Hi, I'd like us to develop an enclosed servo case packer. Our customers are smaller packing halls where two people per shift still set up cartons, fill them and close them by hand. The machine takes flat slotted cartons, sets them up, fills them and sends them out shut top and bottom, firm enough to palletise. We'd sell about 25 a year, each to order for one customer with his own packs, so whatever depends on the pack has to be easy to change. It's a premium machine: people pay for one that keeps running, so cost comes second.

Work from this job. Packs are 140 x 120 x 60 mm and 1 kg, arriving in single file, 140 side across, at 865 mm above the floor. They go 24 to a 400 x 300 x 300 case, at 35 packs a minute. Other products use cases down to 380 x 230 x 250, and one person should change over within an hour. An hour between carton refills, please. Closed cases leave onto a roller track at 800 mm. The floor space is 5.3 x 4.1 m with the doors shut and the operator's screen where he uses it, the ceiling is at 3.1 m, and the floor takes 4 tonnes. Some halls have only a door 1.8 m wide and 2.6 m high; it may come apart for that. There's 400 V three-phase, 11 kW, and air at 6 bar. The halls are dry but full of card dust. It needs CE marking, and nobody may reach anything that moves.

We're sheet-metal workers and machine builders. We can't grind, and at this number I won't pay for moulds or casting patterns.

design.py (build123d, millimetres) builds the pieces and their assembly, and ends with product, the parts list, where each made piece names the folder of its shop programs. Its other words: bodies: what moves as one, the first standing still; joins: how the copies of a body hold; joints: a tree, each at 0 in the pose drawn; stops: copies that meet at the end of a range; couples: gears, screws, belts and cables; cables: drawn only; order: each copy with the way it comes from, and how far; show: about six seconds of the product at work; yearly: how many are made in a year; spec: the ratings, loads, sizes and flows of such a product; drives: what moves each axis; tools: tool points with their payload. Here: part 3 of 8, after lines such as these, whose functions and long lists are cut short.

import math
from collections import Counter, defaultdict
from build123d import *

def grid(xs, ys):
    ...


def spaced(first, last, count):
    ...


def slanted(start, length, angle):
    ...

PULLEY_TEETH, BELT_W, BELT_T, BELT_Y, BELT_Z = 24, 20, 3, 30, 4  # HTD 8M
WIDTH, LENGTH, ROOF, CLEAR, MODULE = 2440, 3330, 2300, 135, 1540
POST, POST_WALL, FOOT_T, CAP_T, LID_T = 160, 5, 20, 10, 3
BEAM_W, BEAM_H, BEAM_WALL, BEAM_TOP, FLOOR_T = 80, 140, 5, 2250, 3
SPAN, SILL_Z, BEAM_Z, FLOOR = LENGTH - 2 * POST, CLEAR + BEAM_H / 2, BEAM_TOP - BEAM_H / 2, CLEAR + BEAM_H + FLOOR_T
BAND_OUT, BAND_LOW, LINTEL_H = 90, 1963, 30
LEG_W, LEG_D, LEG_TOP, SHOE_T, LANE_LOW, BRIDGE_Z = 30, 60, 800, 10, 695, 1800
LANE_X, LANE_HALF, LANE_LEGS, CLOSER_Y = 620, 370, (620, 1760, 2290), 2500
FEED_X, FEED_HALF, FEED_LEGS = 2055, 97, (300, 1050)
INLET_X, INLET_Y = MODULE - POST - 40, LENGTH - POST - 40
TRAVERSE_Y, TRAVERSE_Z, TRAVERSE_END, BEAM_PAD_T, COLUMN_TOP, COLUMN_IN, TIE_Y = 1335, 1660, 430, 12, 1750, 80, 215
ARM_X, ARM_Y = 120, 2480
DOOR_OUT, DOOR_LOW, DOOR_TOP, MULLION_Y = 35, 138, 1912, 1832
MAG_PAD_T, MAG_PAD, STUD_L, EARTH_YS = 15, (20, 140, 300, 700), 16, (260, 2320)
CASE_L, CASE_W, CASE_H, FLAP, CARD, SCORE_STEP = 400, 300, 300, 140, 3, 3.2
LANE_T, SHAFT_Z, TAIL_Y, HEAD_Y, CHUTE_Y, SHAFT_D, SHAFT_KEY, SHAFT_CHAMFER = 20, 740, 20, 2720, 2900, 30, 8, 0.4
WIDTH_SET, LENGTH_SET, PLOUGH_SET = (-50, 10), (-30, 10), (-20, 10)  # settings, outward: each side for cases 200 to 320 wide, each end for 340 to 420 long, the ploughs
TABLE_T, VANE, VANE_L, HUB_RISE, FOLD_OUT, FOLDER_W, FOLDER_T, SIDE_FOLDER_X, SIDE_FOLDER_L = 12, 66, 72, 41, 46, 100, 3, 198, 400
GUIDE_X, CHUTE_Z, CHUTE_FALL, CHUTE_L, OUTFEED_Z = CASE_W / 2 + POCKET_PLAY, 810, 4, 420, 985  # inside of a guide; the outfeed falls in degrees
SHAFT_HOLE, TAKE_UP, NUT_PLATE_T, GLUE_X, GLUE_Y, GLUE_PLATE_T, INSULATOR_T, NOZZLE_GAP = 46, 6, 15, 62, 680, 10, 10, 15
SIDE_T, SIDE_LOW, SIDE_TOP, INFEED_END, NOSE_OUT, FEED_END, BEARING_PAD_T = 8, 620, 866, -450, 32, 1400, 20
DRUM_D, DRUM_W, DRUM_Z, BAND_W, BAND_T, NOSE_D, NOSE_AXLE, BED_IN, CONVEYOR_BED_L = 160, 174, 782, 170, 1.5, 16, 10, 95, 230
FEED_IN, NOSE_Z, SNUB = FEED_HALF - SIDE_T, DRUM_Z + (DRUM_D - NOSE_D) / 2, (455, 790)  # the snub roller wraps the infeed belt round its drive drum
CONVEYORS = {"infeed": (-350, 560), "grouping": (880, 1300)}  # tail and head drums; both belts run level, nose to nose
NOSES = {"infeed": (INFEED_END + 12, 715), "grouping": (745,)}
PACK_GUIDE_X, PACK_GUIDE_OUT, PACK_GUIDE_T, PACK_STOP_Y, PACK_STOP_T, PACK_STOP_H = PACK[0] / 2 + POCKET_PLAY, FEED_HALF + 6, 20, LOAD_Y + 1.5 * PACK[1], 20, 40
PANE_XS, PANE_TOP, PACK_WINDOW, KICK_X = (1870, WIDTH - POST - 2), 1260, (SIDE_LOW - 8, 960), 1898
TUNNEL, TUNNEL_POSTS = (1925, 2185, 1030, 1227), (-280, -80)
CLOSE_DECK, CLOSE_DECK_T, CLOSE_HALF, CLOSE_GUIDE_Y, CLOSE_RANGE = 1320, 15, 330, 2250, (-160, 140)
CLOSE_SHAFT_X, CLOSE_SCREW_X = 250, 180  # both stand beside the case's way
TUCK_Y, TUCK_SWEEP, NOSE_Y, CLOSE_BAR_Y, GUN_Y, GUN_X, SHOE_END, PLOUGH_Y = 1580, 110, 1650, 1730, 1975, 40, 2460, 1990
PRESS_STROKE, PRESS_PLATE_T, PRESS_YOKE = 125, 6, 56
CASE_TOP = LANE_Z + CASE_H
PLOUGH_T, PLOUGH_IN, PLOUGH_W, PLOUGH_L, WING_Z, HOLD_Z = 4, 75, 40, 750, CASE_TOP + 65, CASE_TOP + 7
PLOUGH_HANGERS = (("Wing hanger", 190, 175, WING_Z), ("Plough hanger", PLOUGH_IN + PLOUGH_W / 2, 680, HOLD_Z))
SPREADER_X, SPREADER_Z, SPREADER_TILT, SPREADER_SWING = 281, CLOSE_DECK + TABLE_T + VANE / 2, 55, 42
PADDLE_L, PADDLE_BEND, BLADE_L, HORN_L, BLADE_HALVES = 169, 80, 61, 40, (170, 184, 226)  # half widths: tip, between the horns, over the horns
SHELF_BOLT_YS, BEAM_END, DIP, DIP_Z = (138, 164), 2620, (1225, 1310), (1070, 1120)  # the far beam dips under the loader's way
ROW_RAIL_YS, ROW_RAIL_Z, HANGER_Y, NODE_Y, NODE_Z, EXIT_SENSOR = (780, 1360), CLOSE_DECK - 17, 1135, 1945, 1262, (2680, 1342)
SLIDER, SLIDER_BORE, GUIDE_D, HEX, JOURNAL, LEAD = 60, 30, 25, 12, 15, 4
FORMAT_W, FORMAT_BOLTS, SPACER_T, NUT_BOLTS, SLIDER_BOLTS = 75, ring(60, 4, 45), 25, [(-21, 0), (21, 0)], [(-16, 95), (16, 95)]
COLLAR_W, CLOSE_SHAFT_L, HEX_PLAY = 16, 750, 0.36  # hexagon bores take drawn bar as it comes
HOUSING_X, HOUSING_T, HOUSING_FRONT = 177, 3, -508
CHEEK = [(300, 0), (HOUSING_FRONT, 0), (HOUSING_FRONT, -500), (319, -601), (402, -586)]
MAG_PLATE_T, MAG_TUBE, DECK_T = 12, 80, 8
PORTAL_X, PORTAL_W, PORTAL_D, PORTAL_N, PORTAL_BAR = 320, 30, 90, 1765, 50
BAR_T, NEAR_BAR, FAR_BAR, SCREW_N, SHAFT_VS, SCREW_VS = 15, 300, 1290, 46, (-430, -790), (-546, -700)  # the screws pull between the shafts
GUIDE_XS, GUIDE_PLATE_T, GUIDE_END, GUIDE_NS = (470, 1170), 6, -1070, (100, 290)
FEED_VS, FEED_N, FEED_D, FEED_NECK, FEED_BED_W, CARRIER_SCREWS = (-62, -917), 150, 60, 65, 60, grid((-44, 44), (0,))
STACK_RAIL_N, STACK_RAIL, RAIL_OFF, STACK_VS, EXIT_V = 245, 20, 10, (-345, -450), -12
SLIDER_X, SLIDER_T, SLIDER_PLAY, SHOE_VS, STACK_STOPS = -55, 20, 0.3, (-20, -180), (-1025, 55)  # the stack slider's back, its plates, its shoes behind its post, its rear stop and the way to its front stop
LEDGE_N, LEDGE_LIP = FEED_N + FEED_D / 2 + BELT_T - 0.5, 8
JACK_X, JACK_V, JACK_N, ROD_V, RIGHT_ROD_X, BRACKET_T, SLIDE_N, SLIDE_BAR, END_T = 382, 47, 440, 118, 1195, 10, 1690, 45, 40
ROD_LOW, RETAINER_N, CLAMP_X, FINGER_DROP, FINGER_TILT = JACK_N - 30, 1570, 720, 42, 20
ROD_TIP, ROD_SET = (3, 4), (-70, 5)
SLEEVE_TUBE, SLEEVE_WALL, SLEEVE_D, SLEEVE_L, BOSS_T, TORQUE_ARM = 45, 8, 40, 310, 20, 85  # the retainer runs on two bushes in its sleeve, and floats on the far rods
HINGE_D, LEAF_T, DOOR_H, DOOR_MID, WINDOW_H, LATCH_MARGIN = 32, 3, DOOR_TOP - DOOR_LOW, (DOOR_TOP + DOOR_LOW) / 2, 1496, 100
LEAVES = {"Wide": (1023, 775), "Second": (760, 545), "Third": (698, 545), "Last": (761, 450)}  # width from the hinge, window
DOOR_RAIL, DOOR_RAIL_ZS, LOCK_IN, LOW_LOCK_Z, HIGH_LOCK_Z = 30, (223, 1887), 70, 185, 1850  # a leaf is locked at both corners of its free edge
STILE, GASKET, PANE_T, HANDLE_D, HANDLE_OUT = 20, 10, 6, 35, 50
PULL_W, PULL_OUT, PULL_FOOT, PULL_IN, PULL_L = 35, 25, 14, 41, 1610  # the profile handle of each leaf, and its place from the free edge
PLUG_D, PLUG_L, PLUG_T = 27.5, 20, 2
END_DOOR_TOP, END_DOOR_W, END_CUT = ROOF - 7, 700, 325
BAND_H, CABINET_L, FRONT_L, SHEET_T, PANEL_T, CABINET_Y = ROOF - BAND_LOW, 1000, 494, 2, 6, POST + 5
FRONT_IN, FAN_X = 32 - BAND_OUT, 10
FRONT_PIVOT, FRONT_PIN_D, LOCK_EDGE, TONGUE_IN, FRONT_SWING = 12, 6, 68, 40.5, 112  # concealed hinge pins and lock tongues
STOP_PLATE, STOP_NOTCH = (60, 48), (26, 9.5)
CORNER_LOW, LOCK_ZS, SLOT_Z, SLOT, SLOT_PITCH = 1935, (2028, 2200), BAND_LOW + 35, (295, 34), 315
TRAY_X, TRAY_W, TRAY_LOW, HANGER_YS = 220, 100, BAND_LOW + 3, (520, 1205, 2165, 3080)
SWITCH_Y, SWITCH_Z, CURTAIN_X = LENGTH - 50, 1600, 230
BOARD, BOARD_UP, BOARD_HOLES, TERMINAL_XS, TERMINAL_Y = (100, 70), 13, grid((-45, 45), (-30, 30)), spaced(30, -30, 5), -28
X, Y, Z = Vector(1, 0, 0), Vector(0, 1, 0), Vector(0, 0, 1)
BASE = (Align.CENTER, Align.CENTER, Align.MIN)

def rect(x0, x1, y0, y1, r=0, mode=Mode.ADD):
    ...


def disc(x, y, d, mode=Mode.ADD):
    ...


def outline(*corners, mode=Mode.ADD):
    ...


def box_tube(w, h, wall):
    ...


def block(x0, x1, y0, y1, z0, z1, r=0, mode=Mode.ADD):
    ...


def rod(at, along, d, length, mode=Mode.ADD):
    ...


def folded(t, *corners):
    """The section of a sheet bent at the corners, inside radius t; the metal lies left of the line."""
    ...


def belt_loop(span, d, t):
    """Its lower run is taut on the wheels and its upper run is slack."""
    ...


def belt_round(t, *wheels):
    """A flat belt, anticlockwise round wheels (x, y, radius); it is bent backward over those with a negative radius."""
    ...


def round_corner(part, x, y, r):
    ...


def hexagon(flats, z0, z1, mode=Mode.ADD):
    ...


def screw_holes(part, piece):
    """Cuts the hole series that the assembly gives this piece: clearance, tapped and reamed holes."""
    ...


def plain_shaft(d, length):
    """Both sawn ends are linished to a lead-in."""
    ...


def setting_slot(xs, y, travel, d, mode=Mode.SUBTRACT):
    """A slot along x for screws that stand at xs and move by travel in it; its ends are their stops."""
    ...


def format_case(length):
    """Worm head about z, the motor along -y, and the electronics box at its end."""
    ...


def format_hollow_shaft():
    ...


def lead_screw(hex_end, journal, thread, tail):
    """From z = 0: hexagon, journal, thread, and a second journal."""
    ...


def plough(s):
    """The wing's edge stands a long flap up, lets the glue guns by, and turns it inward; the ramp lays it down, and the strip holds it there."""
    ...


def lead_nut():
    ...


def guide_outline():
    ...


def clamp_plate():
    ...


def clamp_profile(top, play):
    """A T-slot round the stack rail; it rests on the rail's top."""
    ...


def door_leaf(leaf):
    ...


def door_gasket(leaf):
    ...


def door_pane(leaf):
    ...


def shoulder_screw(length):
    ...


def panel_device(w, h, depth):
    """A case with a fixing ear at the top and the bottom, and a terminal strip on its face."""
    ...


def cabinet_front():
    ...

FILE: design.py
def make_idler_drum():
    with BuildPart() as part:
        with BuildSketch(Plane.XZ):
            rect(20.05, DRUM_D / 2, -DRUM_W / 2, DRUM_W / 2)
        revolve(axis=Axis.Z)
    return part.part


def make_idler_axle():
    with BuildPart() as part:
        rod((0, 0, -FEED_IN), Z, 40, 2 * FEED_IN)
        screw_holes(part, "Idler axle")
    return part.part


def make_infeed_belt():
    with BuildPart() as part:
        tail, head = [(y, DRUM_Z, DRUM_D / 2) for y in CONVEYORS["infeed"]]
        with BuildSketch():
            belt_round(BAND_T, tail, (*SNUB, -NOSE_D / 2), head, *[(y, NOSE_Z, NOSE_D / 2) for y in NOSES["infeed"][::-1]])
        extrude(amount=BAND_W)
    return part.part


def make_grouping_belt():  # it slides under the packs that wait at the stop
    with BuildPart() as part:
        with BuildSketch():
            belt_round(BAND_T, *[(y, DRUM_Z, DRUM_D / 2) for y in CONVEYORS["grouping"]], (*NOSES["grouping"], NOSE_Z, NOSE_D / 2))
        extrude(amount=BAND_W)
    return part.part


def make_nose_axle():
    with BuildPart() as part:
        rod((0, 0, -FEED_IN), Z, NOSE_AXLE, 2 * FEED_IN)
        screw_holes(part, "Nose axle")
    return part.part


def make_nose_roller():
    with BuildPart() as part:
        with BuildSketch(Plane.XZ):
            rect(NOSE_AXLE / 2 + 0.05, NOSE_D / 2, -DRUM_W / 2, DRUM_W / 2)
        revolve(axis=Axis.Z)
    return part.part


def make_bottom_guard():  # closes the conveyor from below where it stands outside the guards
    with BuildPart() as part:
        with BuildSketch():
            rect(0, 2 * FEED_IN, INFEED_END + NOSE_OUT, 0)
        extrude(amount=10)
        screw_holes(part, "Bottom guard")
    return part.part


def make_pack_guide():  # its flare centres the packs under the cups
    with BuildPart() as part:
        with BuildSketch():
            outline((FEED_IN, 10), (PACK_GUIDE_OUT, 10), (PACK_GUIDE_OUT, PACK_STOP_Y - 2), (PACK_GUIDE_X, PACK_STOP_Y - 2), (PACK_GUIDE_X, 210))
        extrude(amount=PACK_GUIDE_T / 2, both=True)
        screw_holes(part, "Pack guide")
    return part.part


def make_pack_stop():  # three packs close up against it
    with BuildPart() as part:
        with BuildSketch():
            rect(-PACK_GUIDE_OUT, PACK_GUIDE_OUT, 0, PACK_STOP_H)
        extrude(amount=PACK_STOP_T)
        screw_holes(part, "Pack stop")
    return part.part


def make_pane_clip():
    with BuildPart() as part:
        with BuildSketch():
            folded(3, (-50, 0), (0, 0), (0, 40))
        extrude(amount=15, both=True)
        screw_holes(part, "Pane clip")
    return part.part

def make_tunnel():  # guards the infeed where it enters
    with BuildPart() as part:
        with BuildSketch(Plane.XZ):
            folded(3, (TUNNEL[1] - FEED_X, TUNNEL[2]), (TUNNEL[1] - FEED_X, TUNNEL[3]), (TUNNEL[0] - FEED_X, TUNNEL[3]), (TUNNEL[0] - FEED_X, TUNNEL[2]))
        extrude(amount=-INFEED_END - PANE_T - 2)
        screw_holes(part, "Tunnel")
    return part.part


def make_tunnel_post():
    with BuildPart() as part:
        with BuildSketch():
            Rectangle(FEED_X - FEED_HALF - TUNNEL[0] - 3, 30)
        extrude(amount=330)
        screw_holes(part, "Tunnel post")
    return part.part


def make_infeed_guide():
    with BuildPart() as part:
        with BuildSketch():
            rect(INFEED_END + 15, -PANE_T - 2, 895, 1020, 6)
        extrude(amount=3)
        screw_holes(part, "Infeed guide")
    return part.part


def make_format_drive():
    with BuildPart() as part:
        format_case(235)
        screw_holes(part, "Format drive")
    return part.part


def make_format_hollow_shaft():
    with BuildPart() as part:
        format_hollow_shaft()
        screw_holes(part, "Format hollow shaft")
    return part.part


def make_drive_spacer():
    with BuildPart() as part:
        with BuildSketch(Plane.XZ):
            Polygon((11, 0), (FORMAT_W / 2, 0), (FORMAT_W / 2, BOSS_T), (11, BOSS_T), align=None)
        revolve(axis=Axis.Z)
        screw_holes(part, "Drive spacer")
    return part.part


def make_torque_arm():
    with BuildPart() as part:
        with BuildSketch():
            Circle(FORMAT_W / 2)
            outline((12, -35), (TORQUE_ARM + 3, -8), (TORQUE_ARM + 3, 8), (12, 35))
            disc(TORQUE_ARM, 0, 18)
            Circle(11, mode=Mode.SUBTRACT)
            outline((42, -16), (72, -5), (72, 5), (42, 16), mode=Mode.SUBTRACT)
        extrude(amount=SPACER_T - BOSS_T)
        screw_holes(part, "Torque arm")
    return part.part


def make_slider_block():  # takes a bush or a nut
    with BuildPart() as part:
        with BuildSketch():
            rect(-SLIDER / 2, SLIDER / 2, -SLIDER / 2, 120, 6)
            Circle(SLIDER_BORE / 2, mode=Mode.SUBTRACT)
        extrude(amount=SLIDER)
        screw_holes(part, "Slider block")
    return part.part


def make_guide_bush():
    with BuildPart() as part:
        with BuildSketch(Plane.XZ):
            Polygon((GUIDE_D / 2 + 0.04, 0), (SLIDER_BORE / 2 + 0.04, 0), (SLIDER_BORE / 2 + 0.04, SLIDER), (GUIDE_D / 2 + 0.04, SLIDER), align=None)
        revolve(axis=Axis.Z)
    return part.part


def make_floating_bush():
    with BuildPart() as part:
        with BuildSketch(Plane.XZ):
            rect(GUIDE_D / 2 + 0.5, SLIDER_BORE / 2 + 0.04, 0, END_T / 2)
        revolve(axis=Axis.Z)
    return part.part


def make_journal_bush():
    with BuildPart() as part:
        with BuildSketch(Plane.XZ):
            Polygon((JOURNAL / 2, 0), (10.025, 0), (10.025, 15), (13, 15), (13, 18), (JOURNAL / 2, 18), align=None)
        revolve(axis=Axis.Z)
    return part.part


def make_stop_collar():
    with BuildPart() as part:
        with BuildSketch(Plane.XZ):
            Polygon((GUIDE_D / 2 + 0.02, 0), (20, 0), (20, COLLAR_W), (GUIDE_D / 2 + 0.02, COLLAR_W), align=None)
        revolve(axis=Axis.Z)
        screw_holes(part, "Stop collar")
    return part.part


def make_lead_nut():
    with BuildPart() as part:
        lead_nut()
        screw_holes(part, "Lead nut")
    return part.part


def make_closer_screw():
    with BuildPart() as part:
        lead_screw(FORMAT_W - 5, 18, BRIDGE_Z - 3 - 1170, 0)
        screw_holes(part, "Closer screw")
    return part.part


def make_closer_shaft():
    with BuildPart() as part:
        plain_shaft(GUIDE_D, CLOSE_SHAFT_L)
        screw_holes(part, "Closer shaft")
    return part.part


def make_closer_deck():
    with BuildPart() as part:
        with BuildSketch():
            rect(-CLOSE_HALF, CLOSE_HALF, -125, 330, 10)
            rect(-PLOUGH_IN - PLOUGH_W - 15, PLOUGH_IN + PLOUGH_W + 15, 0, PLOUGH_Y + PLOUGH_L - CLOSE_GUIDE_Y - 30, 10)
            with Locations(*grid((-CLOSE_SHAFT_X, CLOSE_SCREW_X, CLOSE_SHAFT_X), (0,))):
                Circle(16, mode=Mode.SUBTRACT)
            rect(-54, 54, CLOSER_Y - CLOSE_GUIDE_Y - 24, CLOSER_Y - CLOSE_GUIDE_Y + 24, 5, mode=Mode.SUBTRACT)
            for s in (-1, 1):
                for _, x, y, _ in PLOUGH_HANGERS:
                    setting_slot((s * x,), PLOUGH_Y + y - CLOSE_GUIDE_Y, [s * v for v in PLOUGH_SET], 10)
        extrude(amount=CLOSE_DECK_T)
        screw_holes(part, "Closer deck")
    return part.part


def make_near_closer_beam():
    with BuildPart() as part:
        with BuildSketch():
            Rectangle(20, 90)
        extrude(amount=1850)
        screw_holes(part, "Near closer beam")
    return part.part


def make_far_closer_beam():
    with BuildPart() as part:
        low = CLOSE_DECK - 90
        with BuildSketch() as side:
            outline((815, low), (DIP[0] - 135, low), (DIP[0] - 45, DIP_Z[0]), (DIP[1] + 45, DIP_Z[0]), (DIP[1] + 135, low), (BEAM_END, low),
                    (BEAM_END, CLOSE_DECK), (DIP[1] + 110, CLOSE_DECK), (DIP[1], DIP_Z[1]), (DIP[0], DIP_Z[1]), (DIP[0] - 110, CLOSE_DECK), (815, CLOSE_DECK))
            fillet(side.vertices(), 8)
        extrude(amount=20)
        screw_holes(part, "Far closer beam")
    return part.part


def make_row_rail():
    with BuildPart() as part:
        with BuildSketch():
            rect(*ROW_RAIL_YS, ROW_RAIL_Z - 16, ROW_RAIL_Z + 16, 4)
            rect(HANGER_Y - 32, HANGER_Y + 32, 1172, ROW_RAIL_Z, 4)
            for y, z in grid(spaced(ROW_RAIL_YS[0] + 70, ROW_RAIL_YS[1] - 70, 9), (ROW_RAIL_Z,)) + grid((HANGER_Y - 14, HANGER_Y + 14), (1226, 1246, 1266)):
                disc(y, z, 9, mode=Mode.SUBTRACT)
        extrude(amount=8)
        screw_holes(part, "Row rail")
    return part.part


def make_closer_node():
    with BuildPart() as part:
        block(-32, 32, -20, 24, 0, 48, 4)
        block(-10, 28, -46, -10, 6, 44, 4)
        block(-150, 0, -24, 24, 0, 6, 3)
        screw_holes(part, "Closer node")
    return part.part


def make_sensor_arm():
    with BuildPart() as part:
        with BuildSketch():
            rect(CLOSER_Y - 28, CLOSER_Y + 60, -24, 24, 3)
            rect(CLOSER_Y, EXIT_SENSOR[0] + 24, -13, 13, 3)
        extrude(amount=6)
        screw_holes(part, "Sensor arm")
    return part.part


def make_closer_shield():  # keeps hands from the press plate
    with BuildPart() as part:
        with BuildSketch():
            rect(CLOSER_Y - 90, CLOSER_Y + 60, 985, 1290, 6)
        extrude(amount=3)
        screw_holes(part, "Closer shield")
    return part.part


def make_closer_bar():
    with BuildPart() as part:
        with BuildSketch():
            Rectangle(60, 20)
        extrude(amount=2 * CLOSE_HALF)
        screw_holes(part, "Closer bar")
    return part.part


def make_shaft_steady():  # holds a closer shaft's lower end
    with BuildPart() as part:
        with BuildSketch():
            rect(CLOSE_HALF + 7, LANE_HALF, -25, CLOSER_Y - CLOSE_GUIDE_Y + LEG_D / 2)
            rect(CLOSE_SHAFT_X - 25, LANE_HALF, -25, 25)
        extrude(amount=15)
        screw_holes(part, "Shaft steady")
    return part.part


def make_flap_shoe():  # its nose folds the front flap; it holds both short flaps under the glue guns, and in the seam until the long ones lie on them
    with BuildPart() as part:
        gun, end, sole = GUN_Y - NOSE_Y, SHOE_END - NOSE_Y, CASE_TOP + 6
        with BuildSketch():
            outline((0, CLOSE_DECK), (0, CASE_TOP + 85), (100, sole), (end, sole), (end, sole + 25), (gun + 150, sole + 45), (gun + 30, CLOSE_DECK))
            rect(120, gun - 40, sole + 45, CLOSE_DECK + 20, 15, mode=Mode.SUBTRACT)
        extrude(amount=10)
        screw_holes(part, "Flap shoe")
    return part.part


def make_near_plough():
    with BuildPart() as part:
        plough(-1)
        screw_holes(part, "Near plough")
    return part.part


def make_far_plough():
    with BuildPart() as part:
        plough(1)
        screw_holes(part, "Far plough")
    return part.part


def make_wing_hanger():
    with BuildPart() as part:
        with BuildSketch():
            Rectangle(30, 50)
        extrude(amount=CLOSE_DECK - WING_Z - PLOUGH_T)
        screw_holes(part, "Wing hanger")
    return part.part


def make_plough_hanger():
    with BuildPart() as part:
        with BuildSketch():
            Rectangle(30, 50)
        extrude(amount=CLOSE_DECK - HOLD_Z - PLOUGH_T)
        screw_holes(part, "Plough hanger")
    return part.part


def make_glue_gun():
    with BuildPart() as part:
        reach = CLOSE_DECK - INSULATOR_T - CASE_TOP - 6 - NOZZLE_GAP
        block(-22, 22, -25, 25, -85, 0, 4)
        rod((0, 0, 0), -Z, 16, reach - 10)
        rod((0, 0, 0), -Z, 6, reach)
        rod((0, -25, -50), -Y, 28, 20)
        screw_holes(part, "Glue gun")
    return part.part


def make_tucker_arm():  # comes down behind the rear top flap and kicks it under the shoe
    with BuildPart() as part:
        with BuildSketch():
            outline((-12, 0), (110, 0), (215, 25), (215, FOLDER_W - 25), (110, FOLDER_W), (-12, FOLDER_W))
        extrude(amount=FOLDER_T)
    return part.part


def make_tucker_shelf():
    with BuildPart() as part:
        with BuildSketch():
            rect(50, 125, -35, CLOSE_BAR_Y - TUCK_Y + 30, 6)
        extrude(amount=TABLE_T)
        screw_holes(part, "Tucker shelf")
    return part.part


def make_flap_holder():  # its blade dips in behind a long top flap and spreads it; its horns wedge both short ones outward
    with BuildPart() as part:
        with BuildSketch(Plane.XZ):
            folded(FOLDER_T, (-12, 0), (PADDLE_L, 0), slanted((PADDLE_L, 0), BLADE_L, PADDLE_BEND))
        extrude(amount=-FOLDER_W)
        along, inward = (Vector(x, 0, z) for x, z in (slanted((0, 0), 1, PADDLE_BEND + turn) for turn in (0, 90)))
        tip, inner, outer = BLADE_HALVES
        half = [(BLADE_L, tip), (-HORN_L, outer), (-HORN_L, inner), (2 * FOLDER_T * math.tan(math.radians(PADDLE_BEND / 2)), inner)]
        with BuildSketch(Plane(origin=(PADDLE_L, FOLDER_W / 2, 0), x_dir=along, z_dir=inward)):
            outline(*half, *[(x, -y) for x, y in half[::-1]])
        extrude(amount=FOLDER_T)
    return part.part


def make_spreader_shelf():
    with BuildPart() as part:
        with BuildSketch():
            rect(-LANE_HALF - LANE_T, VANE / 2 - SPREADER_X, FOLDER_W / 2 + 2, SHELF_BOLT_YS[1] + 17, 6)
            for y in SHELF_BOLT_YS:
                setting_slot((10 - CLOSE_HALF,), y, WIDTH_SET, 8)
        extrude(amount=TABLE_T)
        screw_holes(part, "Spreader shelf")
    return part.part


def make_press_cylinder():
    with BuildPart() as part:
        block(-75, 75, -35, 35, 0, 12, 5)
        block(-56, 56, -24, 24, 0, PRESS_STROKE + 115, 6)
        with GridLocations(38, 1, 3, 1):
            Cylinder(8.05, PRESS_STROKE + 100, align=BASE, mode=Mode.SUBTRACT)
        screw_holes(part, "Press cylinder")
    return part.part


def make_press_rods():
    with BuildPart() as part:
        block(-50, 50, -20, 20, -PRESS_YOKE, 15 - PRESS_YOKE, 4)
        with Locations((0, 0, -PRESS_YOKE)):
            with GridLocations(38, 1, 3, 1):
                Cylinder(8, PRESS_YOKE + PRESS_STROKE + 99.9, align=BASE)
        screw_holes(part, "Press rods")
    return part.part


def make_press_plate():  # between the ploughs and astride the shoe, over both glue lines; it meets the case 5 before the stroke ends
    with BuildPart() as part:
        with BuildSketch():
            RectangleRounded(2 * (GUN_X + 12), CASE_L, 8)
            rect(-8, 8, -CASE_L, SHOE_END + 8 - CLOSER_Y, 7, mode=Mode.SUBTRACT)
        extrude(amount=PRESS_PLATE_T)
        screw_holes(part, "Press plate")
    return part.part


def make_melter():
    with BuildPart() as part:
        block(-200, 200, -290, 290, 0, 4)
        block(-170, 170, -280, 280, 0, 420, 25)
        block(-120, 120, 20, 250, 420, 450, 15)
        block(-100, 100, -240, -60, 420, 428, 8)
        screw_holes(part, "Melter")
    return part.part


def make_magazine_side():
    with BuildPart() as part:
        with BuildSketch():
            outline((465, -3), (-495, -3), (-495, -490), (320, -580), (398, -572), (383, -474), (545, -445))
            outline((220, -110), (-390, -110), (-390, -400), (220, -460), mode=Mode.SUBTRACT)
        extrude(amount=MAG_PLATE_T)
        screw_holes(part, "Magazine side")
    return part.part


def make_packing():  # its thickness is chosen to suit the two weldments
    with BuildPart() as part:
        with BuildSketch():
            rect(*MAG_PAD, 6)
        extrude(amount=HOUSING_X + HOUSING_T - POST - MAG_PAD_T)
        screw_holes(part, "Packing")
    return part.part


def make_magazine_tube():
    with BuildPart() as part:
        with BuildSketch():
            box_tube(MAG_TUBE, MAG_TUBE, BEAM_WALL)
        extrude(amount=MODULE - 2 * (HOUSING_X + HOUSING_T + MAG_PLATE_T))
    return part.part


def make_magazine_back():
    with BuildPart() as part:
        with BuildSketch():
            rect(HOUSING_X + HOUSING_T + MAG_PLATE_T, MODULE - HOUSING_X - HOUSING_T - MAG_PLATE_T, -545, -250)
        extrude(amount=HOUSING_T)
    return part.part


def make_deck():
    with BuildPart() as part:
        with BuildSketch():
            outline((NEAR_BAR - 10, 85), (NEAR_BAR - 10, -830), (385, -830), (385, -895), (1330, -895), (1330, 85))
            rect(420, 1180, -370, -20, 20, mode=Mode.SUBTRACT)
        extrude(amount=DECK_T)
        screw_holes(part, "Deck")
    return part.part


def make_housing():
    with BuildPart() as part:
        with BuildSketch(Plane.XY.offset(-620)):
            folded(HOUSING_T, (HOUSING_X, 420), (HOUSING_X, HOUSING_FRONT), (MODULE - HOUSING_X, HOUSING_FRONT), (MODULE - HOUSING_X, 420))
        extrude(amount=620)
        with BuildSketch(Plane.YZ):
            outline(*CHEEK[:2], (HOUSING_FRONT, -500), (HOUSING_FRONT + 10, -500), *CHEEK[3:])
        extrude(amount=MODULE, mode=Mode.INTERSECT)
        screw_holes(part, "Housing")
    return part.part


def make_left_portal_leg():
    with BuildPart() as part:
        with BuildSketch():
            box_tube(PORTAL_W, PORTAL_D, BEAM_WALL)
        extrude(amount=PORTAL_N - DECK_T)
        screw_holes(part, "Left portal leg")
    return part.part


def make_right_portal_leg():
    with BuildPart() as part:
        with BuildSketch():
            box_tube(PORTAL_W, PORTAL_D, BEAM_WALL)
        extrude(amount=PORTAL_N - DECK_T)
        screw_holes(part, "Right portal leg")
    return part.part


def make_portal_bar():
    with BuildPart() as part:
        with BuildSketch():
            box_tube(PORTAL_D, PORTAL_BAR, 3)
        extrude(amount=MODULE - 2 * PORTAL_X - 6)
    return part.part


def make_portal_cap():
    with BuildPart() as part:
        with BuildSketch():
            outline((0, 0), (PORTAL_D + 45, 0), (PORTAL_D + 45, 12), (PORTAL_D + 10, 20), (PORTAL_D, PORTAL_BAR), (0, PORTAL_BAR))
        extrude(amount=3)
    return part.part


def make_jack_bracket():
    with BuildPart() as part:
        with BuildSketch():
            rect(PORTAL_X + PORTAL_W, 415, 18, 140, 3)
        extrude(amount=BRACKET_T)
        screw_holes(part, "Jack bracket")
    return part.part


def make_right_rod_bracket():
    with BuildPart() as part:
        with BuildSketch():
            rect(RIGHT_ROD_X - 20, RIGHT_ROD_X + 24, PORTAL_D, ROD_V + 68, 3)
        extrude(amount=BRACKET_T)
        screw_holes(part, "Right rod bracket")
    return part.part


def make_side_bar():
    with BuildPart() as part:
        with BuildSketch():
            rect(-826, -20, DECK_T, 100)
            rect(-380, -140, 25, 72, 12, mode=Mode.SUBTRACT)
        extrude(amount=BAR_T)
        screw_holes(part, "Side bar")
    return part.part


def make_guide_shaft():
    with BuildPart() as part:
        plain_shaft(GUIDE_D, FAR_BAR - NEAR_BAR - BAR_T)
        screw_holes(part, "Guide shaft")
    return part.part


def make_width_screw():
    with BuildPart() as part:
        lead_screw(FORMAT_W + SPACER_T - 5, 18, FAR_BAR - NEAR_BAR - BAR_T - 6, 18)
        screw_holes(part, "Width screw")
    return part.part


def make_near_guide():
    with BuildPart() as part:
        with BuildSketch():
            guide_outline()
        extrude(amount=GUIDE_PLATE_T)
        screw_holes(part, "Near guide")
    return part.part


def make_far_guide():
    with BuildPart() as part:
        with BuildSketch():
            guide_outline()
        extrude(amount=GUIDE_PLATE_T)
        screw_holes(part, "Far guide")
    return part.part


def make_guide_gusset():
    with BuildPart() as part:
        with BuildSketch():
            outline((0, GUIDE_NS[0]), (62, GUIDE_NS[0]), (62, 135), (14, GUIDE_NS[1] - 20), (0, GUIDE_NS[1] - 20))
        extrude(amount=GUIDE_PLATE_T)
        screw_holes(part, "Guide gusset")
    return part.part


def make_belt_bed():
    with BuildPart() as part:
        with BuildSketch():
            Rectangle(FEED_BED_W, 55)
        extrude(amount=FEED_VS[0] - FEED_VS[1] - 130)
        screw_holes(part, "Belt bed")
    return part.part


def make_belt_cover():
    with BuildPart() as part:
        half = (FEED_VS[0] - FEED_VS[1]) / 2
        with BuildSketch(Plane.XZ):  # it boxes the tail pulley in
            folded(2, (-half - 62, 4 - FEED_BED_W), (-half - 62, 0), (half + FEED_D / 2, 0))
        extrude(amount=FEED_D / 2 + 1, both=True)
        with BuildSketch(), GridLocations(2 * half, 1, 2, 1):
            SlotCenterToCenter(TAKE_UP, 34)
        extrude(amount=2, mode=Mode.SUBTRACT)
        screw_holes(part, "Belt cover")
    return part.part


def make_bed_box():
    with BuildPart() as part:
        with BuildSketch(Plane.XY.offset(72)):
            folded(3, (0, GUIDE_END), (-SLIDER - 6, GUIDE_END), (-SLIDER - 6, SHAFT_VS[1] + 45))
        extrude(amount=52)
        screw_holes(part, "Bed box")
    return part.part


def make_stack_ledge():  # carries the blanks from the belt to the mouth, where its lip holds their lower edge
    with BuildPart() as part:
        with BuildSketch():
            outline((-200, FEED_N - 20), (EXIT_V + 8, FEED_N - 20), (EXIT_V + 8, LEDGE_N + LEDGE_LIP), (EXIT_V + 3, LEDGE_N + LEDGE_LIP), (EXIT_V, LEDGE_N), (-110, LEDGE_N), (-200, LEDGE_N - 8))
            with Locations((FEED_VS[0], FEED_N - 15)):
                SlotCenterToCenter(30, 34, rotation=90, mode=Mode.SUBTRACT)
        extrude(amount=3, both=True)
        screw_holes(part, "Stack ledge")
    return part.part


def make_feed_carrier():
    with BuildPart() as part:
        block(-52, 52, -15, 15, 0, 6, 5)
        rod((0, 0, 0), Z, 30, 44)
        rod((0, 0, 0), Z, 18, 44, mode=Mode.SUBTRACT)
        screw_holes(part, "Feed carrier")
    return part.part


def make_feed_pulley():
    with BuildPart() as part:
        rod((0, 0, 7), Z, FEED_D, 50)
        rod((0, 0, 57), Z, 30, 15)
        rod((0, 0, 7), Z, 30.1, 37.1, mode=Mode.SUBTRACT)
        hexagon(HEX + HEX_PLAY, 40, 72, mode=Mode.SUBTRACT)
        screw_holes(part, "Feed pulley")
    return part.part


def make_feed_belt():
    with BuildPart() as part:
        with BuildSketch():
            belt_loop(FEED_VS[0] - FEED_VS[1], FEED_D, BELT_T)
        extrude(amount=45)
    return part.part


def make_feed_neck():
    with BuildPart() as part:
        with BuildSketch(Plane.XZ):
            Polygon((11, 0), (FORMAT_W / 2, 0), (FORMAT_W / 2, FEED_NECK), (11, FEED_NECK), align=None)
        revolve(axis=Axis.Z)
        screw_holes(part, "Feed neck")
    return part.part


def make_feed_drive():
    with BuildPart() as part:
        format_case(450)
        block(-40, 40, -185, -85, -FORMAT_W / 2, FORMAT_W / 2, 8)  # planetary stage
        block(-50, 50, -228, -190, -50, 50, mode=Mode.SUBTRACT)
        rod((0, -185, 0), -Y, 46, 50)  # neck
        block(-38, 38, -242, -228, -FORMAT_W / 2, FORMAT_W / 2, 4)  # motor flange
        screw_holes(part, "Feed drive")
    return part.part


def make_feed_hollow_shaft():
    with BuildPart() as part:
        format_hollow_shaft()
        screw_holes(part, "Feed hollow shaft")
    return part.part


def make_feed_shaft():  # slides through the far pulley
    with BuildPart() as part:
        hexagon(HEX, 0, 880)
        screw_holes(part, "Feed shaft")
    return part.part


def make_stack_rail():
    with BuildPart() as part:
        with BuildSketch():
            Rectangle(STACK_RAIL, STACK_RAIL)
        extrude(amount=880)
        screw_holes(part, "Stack rail")
    return part.part


def make_spacer_sleeve():
    with BuildPart() as part:
        with BuildSketch(Plane.XZ):
            rect(3.2, 5, 0, RAIL_OFF)
        revolve(axis=Axis.Z)
    return part.part


def make_stack_slider():
    with BuildPart() as part:
        with BuildSketch():
            clamp_profile(400, 1)
        extrude(amount=SLIDER_T)
        screw_holes(part, "Stack slider")
    return part.part


def make_slider_shoe():
    with BuildPart() as part:
        with BuildSketch():
            clamp_profile(STACK_RAIL_N + 30, SLIDER_PLAY)
        extrude(amount=SLIDER_T)
        screw_holes(part, "Slider shoe")
    return part.part


def make_slider_tie():
    with BuildPart() as part:
        with BuildSketch():
            rect(SHOE_VS[1], SLIDER_T, -30, 30, 3)
        extrude(amount=3, both=True)
        screw_holes(part, "Slider tie")
    return part.part


def make_near_stack_plate():
    with BuildPart() as part:
        with BuildSketch(Plane.XY.offset(310)):
            folded(2, (-62, 0), (20, 0), (34, 16))
        extrude(amount=325)
        screw_holes(part, "Near stack plate")
    return part.part


def make_far_stack_plate():
    with BuildPart() as part:
        with BuildSketch(Plane.XY.offset(310)):
            folded(2, (-190, 30), (-150, 0), (62, 0))
        extrude(amount=315)
        screw_holes(part, "Far stack plate")
    return part.part


def make_grip():
    with BuildPart() as part:
        with BuildSketch(Plane.YZ):
            rect(-88, 88, -30, 58, 26)
            rect(-64, 64, 12, 42, 13, mode=Mode.SUBTRACT)
            rect(-90, 90, -40, 0, mode=Mode.SUBTRACT)
        extrude(amount=13, both=True)
        fillet(part.edges().filter_by(lambda e: abs(e.center().X) > 12 and e.center().Z > 1), 4)
        screw_holes(part, "Grip")
    return part.part


def make_near_exit_guide():
    with BuildPart() as part:
        with BuildSketch(Plane.XY.offset(215)):
            folded(3, (0, -150), (0, EXIT_V), (-70, EXIT_V))
        extrude(amount=790)
        with BuildSketch(Plane.XZ.offset(-EXIT_V - 7)):
            with Locations((-35, 800), (-35, 930)):
                SlotOverall(90, 9, rotation=90)
        extrude(amount=15, mode=Mode.SUBTRACT)
        screw_holes(part, "Near exit guide")
    return part.part


def make_guide_strip():  # stiffens the near exit guide
    with BuildPart() as part:
        with BuildSketch():
            outline((-100, 290), (EXIT_V - 10, 290), (EXIT_V - 10, 680), (EXIT_V - 30, 712), (-80, 712), (-100, 680))
        extrude(amount=4)
        screw_holes(part, "Guide strip")
    return part.part


def make_far_exit_guide():
    with BuildPart() as part:
        with BuildSketch(Plane.XY.offset(215)):
            folded(3, (70, EXIT_V), (0, EXIT_V), (0, -400))
        extrude(amount=790)
        with BuildSketch(Plane.YZ):
            outline((-410, 812), (-120, 863), (-120, 1010), (-410, 1010))
            rect(-410, -132, 200, 260)
        extrude(amount=5, mode=Mode.SUBTRACT)
        screw_holes(part, "Far exit guide")
    return part.part


def make_edge_button():  # carries the side guide's face on to the mouth
    with BuildPart() as part:
        with BuildSketch(Plane.XZ):
            Polygon((0, -4), (2.5, -4), (2.5, 0), (14, 0), (14, 3), (10, GUIDE_PLATE_T), (0, GUIDE_PLATE_T), align=None)
        revolve(axis=Axis.Z)
    return part.part


def make_retaining_finger():
    with BuildPart() as part:
        with BuildSketch():
            rect(-55, 12, -20, 20, 4)
        extrude(amount=1)
        screw_holes(part, "Retaining finger")
    return part.part


def make_jack_case():
    with BuildPart() as part:
        block(-28, 28, -28, 28, -30, 30, 4)
        rod((0, 0, 30), -Z, JOURNAL + 0.06, 41, mode=Mode.SUBTRACT)
        rod((-28, 0, 0), X, 20.1, 20, mode=Mode.SUBTRACT)
        screw_holes(part, "Jack case")
    return part.part


def make_jack_input():
    with BuildPart() as part:
        rod((0, 0, 0), Z, 20, 21.9)
        hexagon(HEX + HEX_PLAY, 0, 17, mode=Mode.SUBTRACT)
    return part.part


def make_jack_screw():
    with BuildPart() as part:
        rod((0, 0, -10), Z, JOURNAL, 40.1)
        rod((0, 0, 30.1), Z, 20, PORTAL_N - JACK_N - 45)
    return part.part


def make_jack_nut():
    with BuildPart() as part:
        lead_nut()
        screw_holes(part, "Jack nut")
    return part.part


def make_jack_shaft():
    with BuildPart() as part:
        hexagon(HEX, 0, JACK_X - 13 - PORTAL_X + SPACER_T + FORMAT_W - 5)
        screw_holes(part, "Jack shaft")
    return part.part


def make_portal_rod():
    with BuildPart() as part:
        plain_shaft(GUIDE_D, PORTAL_N - BRACKET_T - ROD_LOW)
        screw_holes(part, "Portal rod")
    return part.part


def make_left_slide_end():
    with BuildPart() as part:
        with BuildSketch():
            rect(JACK_X - 27, 470, 19, ROD_V + 27, 6)
            disc(JACK_X, JACK_V, SLIDER_BORE, mode=Mode.SUBTRACT)
            disc(JACK_X, ROD_V, SLEEVE_D - 0.07, mode=Mode.SUBTRACT)
        extrude(amount=END_T)
        screw_holes(part, "Left slide end")
    return part.part


def make_slide_sleeve():  # its spigot and both bush seats end in a shoulder
    with BuildPart() as part:
        rod((0, 0, 0), Z, SLEEVE_TUBE, SLEEVE_L - SLIDER)
        rod((0, 0, 0), Z, SLEEVE_D, SLEEVE_L)
        rod((0, 0, 0), Z, SLEEVE_TUBE - 2 * SLEEVE_WALL, SLEEVE_L, mode=Mode.SUBTRACT)
        for z in (0, SLEEVE_L - SLIDER):
            rod((0, 0, z), Z, SLIDER_BORE, SLIDER, mode=Mode.SUBTRACT)
    return part.part


def make_right_slide_end():  # the picker's lift motor passes behind it
    with BuildPart() as part:
        with BuildSketch():
            rect(1110, 1184, 22, PORTAL_D + 20, 6)
            rect(RIGHT_ROD_X - 21, RIGHT_ROD_X + 22, PORTAL_D + 4, ROD_V + 69, 6)
            rect(RIGHT_ROD_X - 21, 1184, PORTAL_D, ROD_V)
            disc(RIGHT_ROD_X, ROD_V, SLIDER_BORE, mode=Mode.SUBTRACT)
            disc(RIGHT_ROD_X, ROD_V + 45, SLIDER_BORE, mode=Mode.SUBTRACT)
        extrude(amount=END_T)
        round_corner(part, 1184, PORTAL_D + 4, 8.5)
        round_corner(part, RIGHT_ROD_X - 21, PORTAL_D + 20, 8.5)
        screw_holes(part, "Right slide end")
    return part.part


def make_slide_bar():
    with BuildPart() as part:
        with BuildSketch():
            box_tube(SLIDE_BAR, SLIDE_BAR, 4)
        extrude(amount=760)
        screw_holes(part, "Slide bar")
    return part.part


def make_finger_block():
    with BuildPart() as part:
        with BuildSketch():
            outline((-22, 0), *[(v, -FINGER_DROP - v * math.tan(math.radians(FINGER_TILT))) for v in (-22, 22)], (22, 0))
        extrude(amount=60)
        screw_holes(part, "Finger block")
    return part.part


def make_top_finger():  # leads the blanks' top edges in
    with BuildPart() as part:
        with BuildSketch(Plane.YZ):
            folded(3, (-135, -22), (-95, -3), (35, -3), (52, -24))
        extrude(amount=15, both=True)
    return part.part


def make_finger_cheek():  # the lever clamps it to the block
    with BuildPart() as part:
        with BuildSketch():
            rect(-20, 20, -3, 36, 2)
        extrude(amount=3)
        screw_holes(part, "Finger cheek")
    return part.part


def make_upper_clamp_plate():
    with BuildPart() as part:
        with BuildSketch():
            clamp_plate()
        extrude(amount=10)
        screw_holes(part, "Upper clamp plate")
    return part.part


def make_lower_clamp_plate():
    with BuildPart() as part:
        with BuildSketch():
            clamp_plate()
        extrude(amount=15)
        screw_holes(part, "Lower clamp plate")
    return part.part


def make_retainer_rod():
    with BuildPart() as part:
        with BuildSketch(Plane.XZ):
            Polygon((0, 0), (15, 0), (15, 402 - ROD_TIP[1]), (15 - ROD_TIP[0], 402), (0, 402), align=None)
        revolve(axis=Axis.Z)
        screw_holes(part, "Retainer rod")
    return part.part


def make_retainer_arm():
    with BuildPart() as part:
        with BuildSketch():
            Rectangle(40, 40)
        extrude(amount=185)
        screw_holes(part, "Retainer arm")
    return part.part


def make_stack_sensor():
    with BuildPart() as part:
        block(-18, 18, -22, 22, 0, 5, 3)
        rod((0, 0, 0), Z, 20, 36)
        rod((0, 0, 34), Z, 54, 18)  # swivel
        block(-14, 14, 0, 45, 36, 50)
        block(-30, 14, 29, 69, 26, 82, 4)
        rod((-8, 49, 26), Z, 22, 1, mode=Mode.SUBTRACT)  # its window
        screw_holes(part, "Stack sensor")
    return part.part


def make_pad_plate():
    with BuildPart() as part:
        with BuildSketch():
            rect(-30, 165, -20, 55, 6)
            rect(30, 105, 42, 70, 6, mode=Mode.SUBTRACT)
        extrude(amount=10)
        screw_holes(part, "Pad plate")
    return part.part


def make_retainer_pad():
    with BuildPart() as part:
        with BuildSketch(Plane.XZ):
            Polygon((0, -10), (4, -10), (4, 0), (21, 0), (21, 22), (18, 25), (0, 25), align=None)
        revolve(axis=Axis.Z)
    return part.part


def make_infill():
    with BuildPart() as part:
        with BuildSketch():
            folded(2, (0, 110), (0, 20), (150, 20))
        extrude(amount=1240)
        block(122, 160, 15, 25, 0, 95, mode=Mode.SUBTRACT)  # the flights pass here
        screw_holes(part, "Infill")
    return part.part


def make_portal_guard():
    with BuildPart() as part:
        with BuildSketch():
            outline((50, 1246), (110, 1257), (309, 128), (215, 111), (175, 40), (92, 25), (92, 490), (50, 490))
        extrude(amount=6)
        round_corner(part, 92, 490, 6)
        round_corner(part, 215, 111, 6)
        screw_holes(part, "Portal guard")
    return part.part


def make_portal_strip():
    with BuildPart() as part:
        with BuildSketch():
            rect(PORTAL_X + 2, PORTAL_X + 78, 250, 895, 4)
        extrude(amount=3)
        screw_holes(part, "Portal strip")
    return part.part


def make_hinge_tube():
    with BuildPart() as part:
        with BuildSketch():
            Circle(HINGE_D / 2)
            Circle(HINGE_D / 2 - 2, mode=Mode.SUBTRACT)
        extrude(amount=DOOR_H)
    return part.part


def make_end_hinge_tube():
    with BuildPart() as part:
        with BuildSketch():
            Circle(HINGE_D / 2)
            Circle(HINGE_D / 2 - 2, mode=Mode.SUBTRACT)
        extrude(amount=END_DOOR_TOP - DOOR_LOW)
    return part.part


def make_hinge_plug():
    with BuildPart() as part:
        with BuildSketch(Plane.XZ):
            Polygon((0, 0), (HINGE_D / 2, 0), (HINGE_D / 2, -PLUG_T), (PLUG_D / 2, -PLUG_T), (PLUG_D / 2, 1 - PLUG_L), (PLUG_D / 2 - 1, -PLUG_L), (0, -PLUG_L), align=None)
        revolve(axis=Axis.Z)
        screw_holes(part, "Hinge plug")
    return part.part


def make_pivot_screw():
    with BuildPart() as part:
        shoulder_screw(12)
    return part.part


def make_wide_leaf():
    with BuildPart() as part:
        with BuildSketch():
            door_leaf("Wide")
        extrude(amount=LEAF_T / 2, both=True)
        screw_holes(part, "Wide leaf")
    return part.part


def make_second_leaf():
    with BuildPart() as part:
        with BuildSketch():
            door_leaf("Second")
        extrude(amount=LEAF_T / 2, both=True)
        screw_holes(part, "Second leaf")
    return part.part


def make_third_leaf():
    with BuildPart() as part:
        with BuildSketch():
            door_leaf("Third")
        extrude(amount=LEAF_T / 2, both=True)
        screw_holes(part, "Third leaf")
    return part.part


def make_last_leaf():
    with BuildPart() as part:
        with BuildSketch():
            door_leaf("Last")
        extrude(amount=LEAF_T / 2, both=True)
        screw_holes(part, "Last leaf")
    return part.part


def make_door_stile():
    with BuildPart() as part:
        with BuildSketch():
            Rectangle(12, STILE)
        extrude(amount=WINDOW_H + 60)
        screw_holes(part, "Door stile")
    return part.part


def make_wide_door_rail():
    with BuildPart() as part:
        with BuildSketch():
            box_tube(DOOR_RAIL, DOOR_RAIL, 2)
        extrude(amount=LEAVES["Wide"][0] - HINGE_D)
    return part.part


def make_door_rail():
    with BuildPart() as part:
        with BuildSketch():
            box_tube(DOOR_RAIL, DOOR_RAIL, 2)
        extrude(amount=LEAVES["Third"][0] - HINGE_D)
    return part.part


def make_wide_gasket():
    with BuildPart() as part:
        with BuildSketch():
            door_gasket("Wide")
        extrude(amount=STILE)
    return part.part


def make_middle_gasket():
    with BuildPart() as part:
        with BuildSketch():
            door_gasket("Second")
        extrude(amount=STILE)
    return part.part


def make_last_gasket():
    with BuildPart() as part:
        with BuildSketch():
            door_gasket("Last")
        extrude(amount=STILE)
    return part.part


def make_wide_pane():
    with BuildPart() as part:
        with BuildSketch():
            door_pane("Wide")
        extrude(amount=PANE_T)
        screw_holes(part, "Wide pane")
    return part.part


def make_middle_pane():
    with BuildPart() as part:
        with BuildSketch():
            door_pane("Second")
        extrude(amount=PANE_T)
        screw_holes(part, "Middle pane")
    return part.part


def make_last_pane():
    with BuildPart() as part:
        with BuildSketch():
            door_pane("Last")
        extrude(amount=PANE_T)
        screw_holes(part, "Last pane")
    return part.part


def make_door_handle():
    with BuildPart() as part:
        with BuildSketch():  # a foot, and a lip for the fingers
            outline((0, 0), (PULL_FOOT, 0), (PULL_FOOT, PULL_OUT - 7), (PULL_FOOT + 3, PULL_OUT - 4), (PULL_W - 4, PULL_OUT - 4), (PULL_W - 3, PULL_OUT - 7), (PULL_W, PULL_OUT - 7),
                    (PULL_W, PULL_OUT - 2), (PULL_W - 2, PULL_OUT), (2, PULL_OUT), (0, PULL_OUT - 2))
        extrude(amount=PULL_L / 2, both=True)
        screw_holes(part, "Door handle")
    return part.part


def make_end_door_handle():
    with BuildPart() as part:
        rod((0, 0, -448), Z, 25, 896)
        screw_holes(part, "End door handle")
    return part.part


def make_handle_standoff():
    with BuildPart() as part:
        rod((0, 0, 0), Z, 16, HANDLE_OUT - HANDLE_D / 2 - LEAF_T / 2)
        screw_holes(part, "Handle standoff")
    return part.part


def make_pane_standoff():
    with BuildPart() as part:
        rod((0, 0, 0), Z, 16, HANDLE_OUT - HANDLE_D / 2 + LEAF_T / 2)
        screw_holes(part, "Pane standoff")
    return part.part


def make_door_switch():
    with BuildPart() as part:
        block(-40, 40, -13, 13, 0, DOOR_OUT - LEAF_T / 2, 3)
        screw_holes(part, "Door switch")
    return part.part


def make_lock_bracket():  # hangs from the lintel, and carries a door's upper lock
    with BuildPart() as part:
        with BuildSketch():
            folded(4, (HIGH_LOCK_Z - 20, 0), (BAND_LOW - LINTEL_H - 4, 0), (BAND_LOW - LINTEL_H - 4, -DOOR_OUT - 5))
        extrude(amount=45, both=True)
        screw_holes(part, "Lock bracket")
    return part.part

def make_end_leaf():
    with BuildPart() as part:
        with BuildSketch():
            outline((HINGE_D / 2, DOOR_LOW + 2), (END_CUT, DOOR_LOW + 2), (END_CUT, 275), (76, 275), (76, 1993), (END_DOOR_W, 1993), (END_DOOR_W, END_DOOR_TOP), (HINGE_D / 2, END_DOOR_TOP))
        extrude(amount=LEAF_T / 2, both=True)
        screw_holes(part, "End leaf")
    return part.part


def make_end_pane():
    with BuildPart() as part:
        with BuildSketch():
            rect(36, END_CUT, 235, 2035, 6)
            rect(36, END_DOOR_W, 1240, 2035, 6)
        extrude(amount=PANE_T)
        round_corner(part, END_CUT, 1240, 6)
        screw_holes(part, "End pane")
    return part.part


def make_infeed_pane():  # closes the guard all round the conveyor
    with BuildPart() as part:
        with BuildSketch():
            rect(*PANE_XS, 150, PANE_TOP, 6)
            rect(FEED_X - FEED_HALF - 11, FEED_X + FEED_HALF + 11, *PACK_WINDOW, 6, mode=Mode.SUBTRACT)
        extrude(amount=PANE_T)
        screw_holes(part, "Infeed pane")
    return part.part


def make_kick_plate():
    with BuildPart() as part:
        with BuildSketch():
            rect(KICK_X, PANE_XS[1], DOOR_LOW + 2, 275, 2)
        extrude(amount=LEAF_T)
        screw_holes(part, "Kick plate")
    return part.part


def make_button_strip():
    with BuildPart() as part:
        block(-35, 35, -145, 145, 0, 28, 6)
        with Locations((0, -12, 8)):
            with GridLocations(1, 39, 1, 5):
                Cylinder(11, 20, align=BASE, mode=Mode.SUBTRACT)
        rod((0, 110, 8), Z, 22, 20, mode=Mode.SUBTRACT)
        screw_holes(part, "Button strip")
    return part.part


def make_strip_cap():
    with BuildPart() as part:
        block(-35, 35, 145, 151, 0, 28, 2)
    return part.part


def make_stop_button():
    with BuildPart() as part:
        with BuildSketch(Plane.XZ):
            Polygon((0, -18), (11.01, -18), (11.01, 0), (14, 0), (14, 12), (18, 16), (18, 32), (15, 36), (0, 37), align=None)
        revolve(axis=Axis.Z)
    return part.part


def make_blue_button():
    with BuildPart() as part:
        with BuildSketch(Plane.XZ):
            Polygon((0, -18), (11.01, -18), (11.01, 0), (14.5, 0), (14.5, 10), (12, 10), (12, 14), (0, 15), align=None)
        revolve(axis=Axis.Z)
    return part.part


def make_red_button():
    with BuildPart() as part:
        with BuildSketch(Plane.XZ):
            Polygon((0, -18), (11.01, -18), (11.01, 0), (14.5, 0), (14.5, 10), (12, 10), (12, 14), (0, 15), align=None)
        revolve(axis=Axis.Z)
    return part.part


def make_dark_button():
    with BuildPart() as part:
        with BuildSketch(Plane.XZ):
            Polygon((0, -18), (11.01, -18), (11.01, 0), (14.5, 0), (14.5, 10), (12, 10), (12, 14), (0, 15), align=None)
        revolve(axis=Axis.Z)
    return part.part


def make_panel_key():
    with BuildPart() as part:
        with BuildSketch(Plane.XZ):
            Polygon((0, -18), (11.01, -18), (11.01, 0), (12, 0), (12, 2), (0, 3), align=None)
        revolve(axis=Axis.Z)
    return part.part


def make_cabinet():
    with BuildPart() as part:
        with BuildSketch():
            folded(SHEET_T, (4 - BAND_OUT, 0), (BEAM_W, 0), (BEAM_W, BAND_H), (-BAND_OUT, BAND_H), (-BAND_OUT, BAND_H - 36))
        extrude(amount=CABINET_L)
        with BuildSketch(Plane.YZ.offset(BEAM_W + 1)):
            with Locations((SLOT_Z - BAND_LOW, CABINET_L / 2)):
                with GridLocations(1, SLOT_PITCH, 1, 3):
                    SlotOverall(*SLOT, rotation=90)
        extrude(amount=-4, mode=Mode.SUBTRACT)  # cable slots
        with BuildSketch(Plane.XZ.offset(-BAND_H - 1)):
            with Locations((FAN_X, CABINET_L / 2)):
                with GridLocations(1, 16, 1, 6):
                    SlotOverall(84, 8)
        extrude(amount=4, mode=Mode.SUBTRACT)  # vents
        screw_holes(part, "Cabinet")
    return part.part


def make_cabinet_end():
    with BuildPart() as part:
        with BuildSketch():
            rect(SHEET_T - BAND_OUT, BEAM_W - SHEET_T, SHEET_T, BAND_H - SHEET_T, 3)
            rect(-2 * BAND_OUT, FRONT_IN, -10, BAND_H - 37, 3, mode=Mode.SUBTRACT)
        extrude(amount=SHEET_T)
    return part.part


def make_slot_liner():
    with BuildPart() as part:
        with BuildSketch():
            SlotOverall(SLOT[0] + 6, SLOT[1] + 6)
        extrude(amount=1.5)
        with BuildSketch():
            SlotOverall(SLOT[0] + 0.2, SLOT[1] + 0.2)
        extrude(amount=-SHEET_T)
        with BuildSketch():
            SlotOverall(SLOT[0] - 10, 0.5)
        extrude(amount=SHEET_T, both=True, mode=Mode.SUBTRACT)
    return part.part


def make_front_stop():
    with BuildPart() as part:
        with BuildSketch():
            Rectangle(*STOP_PLATE)
            rect(-STOP_PLATE[0] / 2, STOP_NOTCH[0] - STOP_PLATE[0] / 2, -STOP_PLATE[1] / 2, STOP_NOTCH[1] - STOP_PLATE[1] / 2, mode=Mode.SUBTRACT)  # the front shuts into this notch, which keeps it down
        extrude(amount=3)
    return part.part


def make_lock_tongue():
    with BuildPart() as part:
        block(-10, 10, -10, 56, -TONGUE_IN - 3, -TONGUE_IN, 4)
        block(-4.55, 4.55, -4.55, 4.55, -TONGUE_IN - 3, -TONGUE_IN, mode=Mode.SUBTRACT)
        screw_holes(part, "Lock tongue")
    return part.part


def make_tray_hanger():
    with BuildPart() as part:
        with BuildSketch(Plane.XZ):
            folded(4, (POST, BEAM_Z + 30), (POST, TRAY_LOW - 4), (TRAY_X + TRAY_W / 2, TRAY_LOW - 4))
        extrude(amount=20, both=True)
        screw_holes(part, "Tray hanger")
    return part.part


def make_cable_tray():
    with BuildPart() as part:
        with BuildSketch():
            rect(-TRAY_W / 2, TRAY_W / 2, 0, 10)
            rect(1.5 - TRAY_W / 2, TRAY_W / 2 - 1.5, 1.5, 10, mode=Mode.SUBTRACT)
        extrude(amount=SPAN - 150)
        screw_holes(part, "Cable tray")
    return part.part


def make_light_curtain():
    with BuildPart() as part:
        block(-15, 15, -200, 200, 0, 30, 3)
        screw_holes(part, "Light curtain")
    return part.part


def make_locked_front():
    with BuildPart() as part:
        with BuildSketch():
            cabinet_front()
        extrude(amount=FRONT_L)
        with BuildSketch(Plane.YZ.offset(-BAND_OUT - 1)):
            with Locations(*[(z - BAND_LOW, LOCK_EDGE) for z in LOCK_ZS]):
                Circle(11.2)
        extrude(amount=4, mode=Mode.SUBTRACT)
        screw_holes(part, "Locked front")
    return part.part


def make_cabinet_front():
    with BuildPart() as part:
        with BuildSketch():
            cabinet_front()
        extrude(amount=FRONT_L)
        screw_holes(part, "Cabinet front")
    return part.part


def make_front_pin():
    with BuildPart() as part:
        rod((0, 0, 0), Z, FRONT_PIN_D, BAND_H - SHEET_T)
        screw_holes(part, "Front pin")
    return part.part


def make_cabinet_lock():
    with BuildPart() as part:
        with BuildSketch(Plane.XZ):
            Polygon((7, -18), (11, -18), (11, 0), (15, 0), (14, 5), (7, 5), align=None)
        revolve(axis=Axis.Z)
    return part.part


def make_lock_barrel():
    with BuildPart() as part:
        rod((0, 0, 1), -Z, 13.9, TONGUE_IN + 1)
        block(-5, 5, -1.2, 1.2, 1, 4)  # the bit
        block(-4.5, 4.5, -4.5, 4.5, -TONGUE_IN - 2.8, -TONGUE_IN)
        screw_holes(part, "Lock barrel")
    return part.part


def make_lock_ring():
    with BuildPart() as part:
        hexagon(27, 0, 5)
        rod((0, 0, 0), Z, 22, 5, mode=Mode.SUBTRACT)
    return part.part


def make_corner_cover():
    with BuildPart() as part:
        with BuildSketch():
            box_tube(BAND_OUT, POST, 3)
        extrude(amount=ROOF - 2 * LID_T - CORNER_LOW)
    return part.part


def make_corner_lid():
    with BuildPart() as part:
        with BuildSketch():
            rect(-BAND_OUT, POST / 2 + 15, -POST / 2, POST / 2, 6)
        extrude(amount=LID_T)
        screw_holes(part, "Corner lid")
    return part.part


def make_corner_floor():
    with BuildPart() as part:
        with BuildSketch():
            RectangleRounded(BAND_OUT, POST, 6)
        extrude(amount=LID_T)
    return part.part


def make_supply_panel():
    with BuildPart() as part:
        with BuildSketch():
            RectangleRounded(CABINET_L - 30, 250, 5)
        extrude(amount=PANEL_T)
        screw_holes(part, "Supply panel")
    return part.part


def make_drive_panel():
    with BuildPart() as part:
        with BuildSketch():
            RectangleRounded(CABINET_L - 30, 250, 5)
        extrude(amount=PANEL_T)
        screw_holes(part, "Drive panel")
    return part.part


def make_control_panel():
    with BuildPart() as part:
        with BuildSketch():
            RectangleRounded(CABINET_L - 30, 250, 5)
        extrude(amount=PANEL_T)
        screw_holes(part, "Control panel")
    return part.part


def make_isolator():  # worked from outside at the back
    with BuildPart() as part:
        block(-45, 45, -64, 64, 0, 3)
        block(-45, 45, -50, 50, 0, 80, 3)
        rod((-45, 0, 40), -X, 50, 35)
        screw_holes(part, "Isolator")
    return part.part


def make_earth_bar():
    with BuildPart() as part:
        panel_device(90, 60, 45)
        screw_holes(part, "Earth bar")
    return part.part


def make_circuit_protector():
    with BuildPart() as part:
        panel_device(100, 110, 100)
        screw_holes(part, "Circuit protector")
    return part.part


def make_mains_filter():
    with BuildPart() as part:
        panel_device(80, 190, 100)
        screw_holes(part, "Mains filter")
    return part.part


def make_breaker_block():
    with BuildPart() as part:
        panel_device(210, 90, 70)
        with Locations((0, 10, 70)):
            with GridLocations(18, 1, 11, 1):
                Box(10, 14, 10, align=BASE)
        screw_holes(part, "Breaker block")
    return part.part


def make_contactor():
    with BuildPart() as part:
        panel_device(55, 90, 100)
        screw_holes(part, "Contactor")
    return part.part


def make_power_supply():
    with BuildPart() as part:
        panel_device(120, 130, 125)
        screw_holes(part, "Power supply")
    return part.part


def make_servo_drive():  # its plugs go in from below
    with BuildPart() as part:
        panel_device(70, 190, 122)
        screw_holes(part, "Servo drive")
    return part.part


def make_braking_resistor():
    with BuildPart() as part:
        panel_device(80, 190, 45)
        screw_holes(part, "Braking resistor")
    return part.part


def make_motion_controller():
    with BuildPart() as part:
        panel_device(260, 110, 90)
        screw_holes(part, "Motion controller")
    return part.part


def make_safety_controller():
    with BuildPart() as part:
        panel_device(110, 110, 110)
        screw_holes(part, "Safety controller")
    return part.part


def make_drive_hub():
    with BuildPart() as part:
        panel_device(60, 110, 90)
        screw_holes(part, "Drive hub")
    return part.part


def make_cabinet_fan():
    with BuildPart() as part:
        block(-60, 60, -60, 60, -25, 0, 6)
        rod((0, 0, -22), Z, 112, 22, mode=Mode.SUBTRACT)
        rod((0, 0, -22), Z, 40, 19)
        with PolarLocations(36, 6):
            Cylinder(15, 60, mode=Mode.SUBTRACT)
        screw_holes(part, "Cabinet fan")
    return part.part


def make_vent_cover():
    with BuildPart() as part:
        block(-68, 68, -68, 68, 0, 8, 6)
        block(-46, 46, -46, 46, 0, 6, mode=Mode.SUBTRACT)
        block(-68, 68, -40, 40, 0, 6, mode=Mode.SUBTRACT)  # the air leaves sideways, through a filter mat
        screw_holes(part, "Vent cover")
    return part.part


def make_distributor_board():  # fuses 24 V and shares it out to controllers and fans
    with BuildPart() as part:
        with BuildSketch():
            Rectangle(*BOARD)
            with Locations(*BOARD_HOLES):
                Circle(1.6, mode=Mode.SUBTRACT)
        extrude(amount=1.6)
    return part.part


def make_board_spacer():
    with BuildPart() as part:
        with BuildSketch(Plane.XZ):
            rect(1.7, 3, 0, BOARD_UP)
        revolve(axis=Axis.Z)
    return part.part


def make_lane_roof():
    with BuildPart() as part:
        with BuildSketch():
            rect(90, MODULE - 5, TIE_Y + 20, LENGTH - POST - 5, 6)
            rect(80, ARM_X + 70, ARM_Y - 85, ARM_Y + 85, 8, mode=Mode.SUBTRACT)
        extrude(amount=PANE_T)
        screw_holes(part, "Lane roof")
    return part.part


def make_feed_roof():
    with BuildPart() as part:
        with BuildSketch():
            rect(0, WIDTH - MODULE - 95, POST + 35, LENGTH - POST - 5, 6)
        extrude(amount=PANE_T)
        screw_holes(part, "Feed roof")
    return part.part


def make_outfeed_guard():  # the cases leave through it
    with BuildPart() as part:
        with BuildSketch():
            rect(55, MODULE - 55, 200, 2200, 8)
            rect(LANE_X - 200, LANE_X + 200, OUTFEED_Z - 200, OUTFEED_Z + 200, 20, mode=Mode.SUBTRACT)
            disc(INLET_X, SWITCH_Z, 56, mode=Mode.SUBTRACT)
        extrude(amount=PANE_T)
        screw_holes(part, "Outfeed guard")
    return part.part


def make_guard_rail():  # stiffens the outfeed guard
    with BuildPart() as part:
        with BuildSketch():
            Rectangle(20, 70)
        extrude(amount=MODULE - 2 * POST - 10)
        screw_holes(part, "Guard rail")
    return part.part
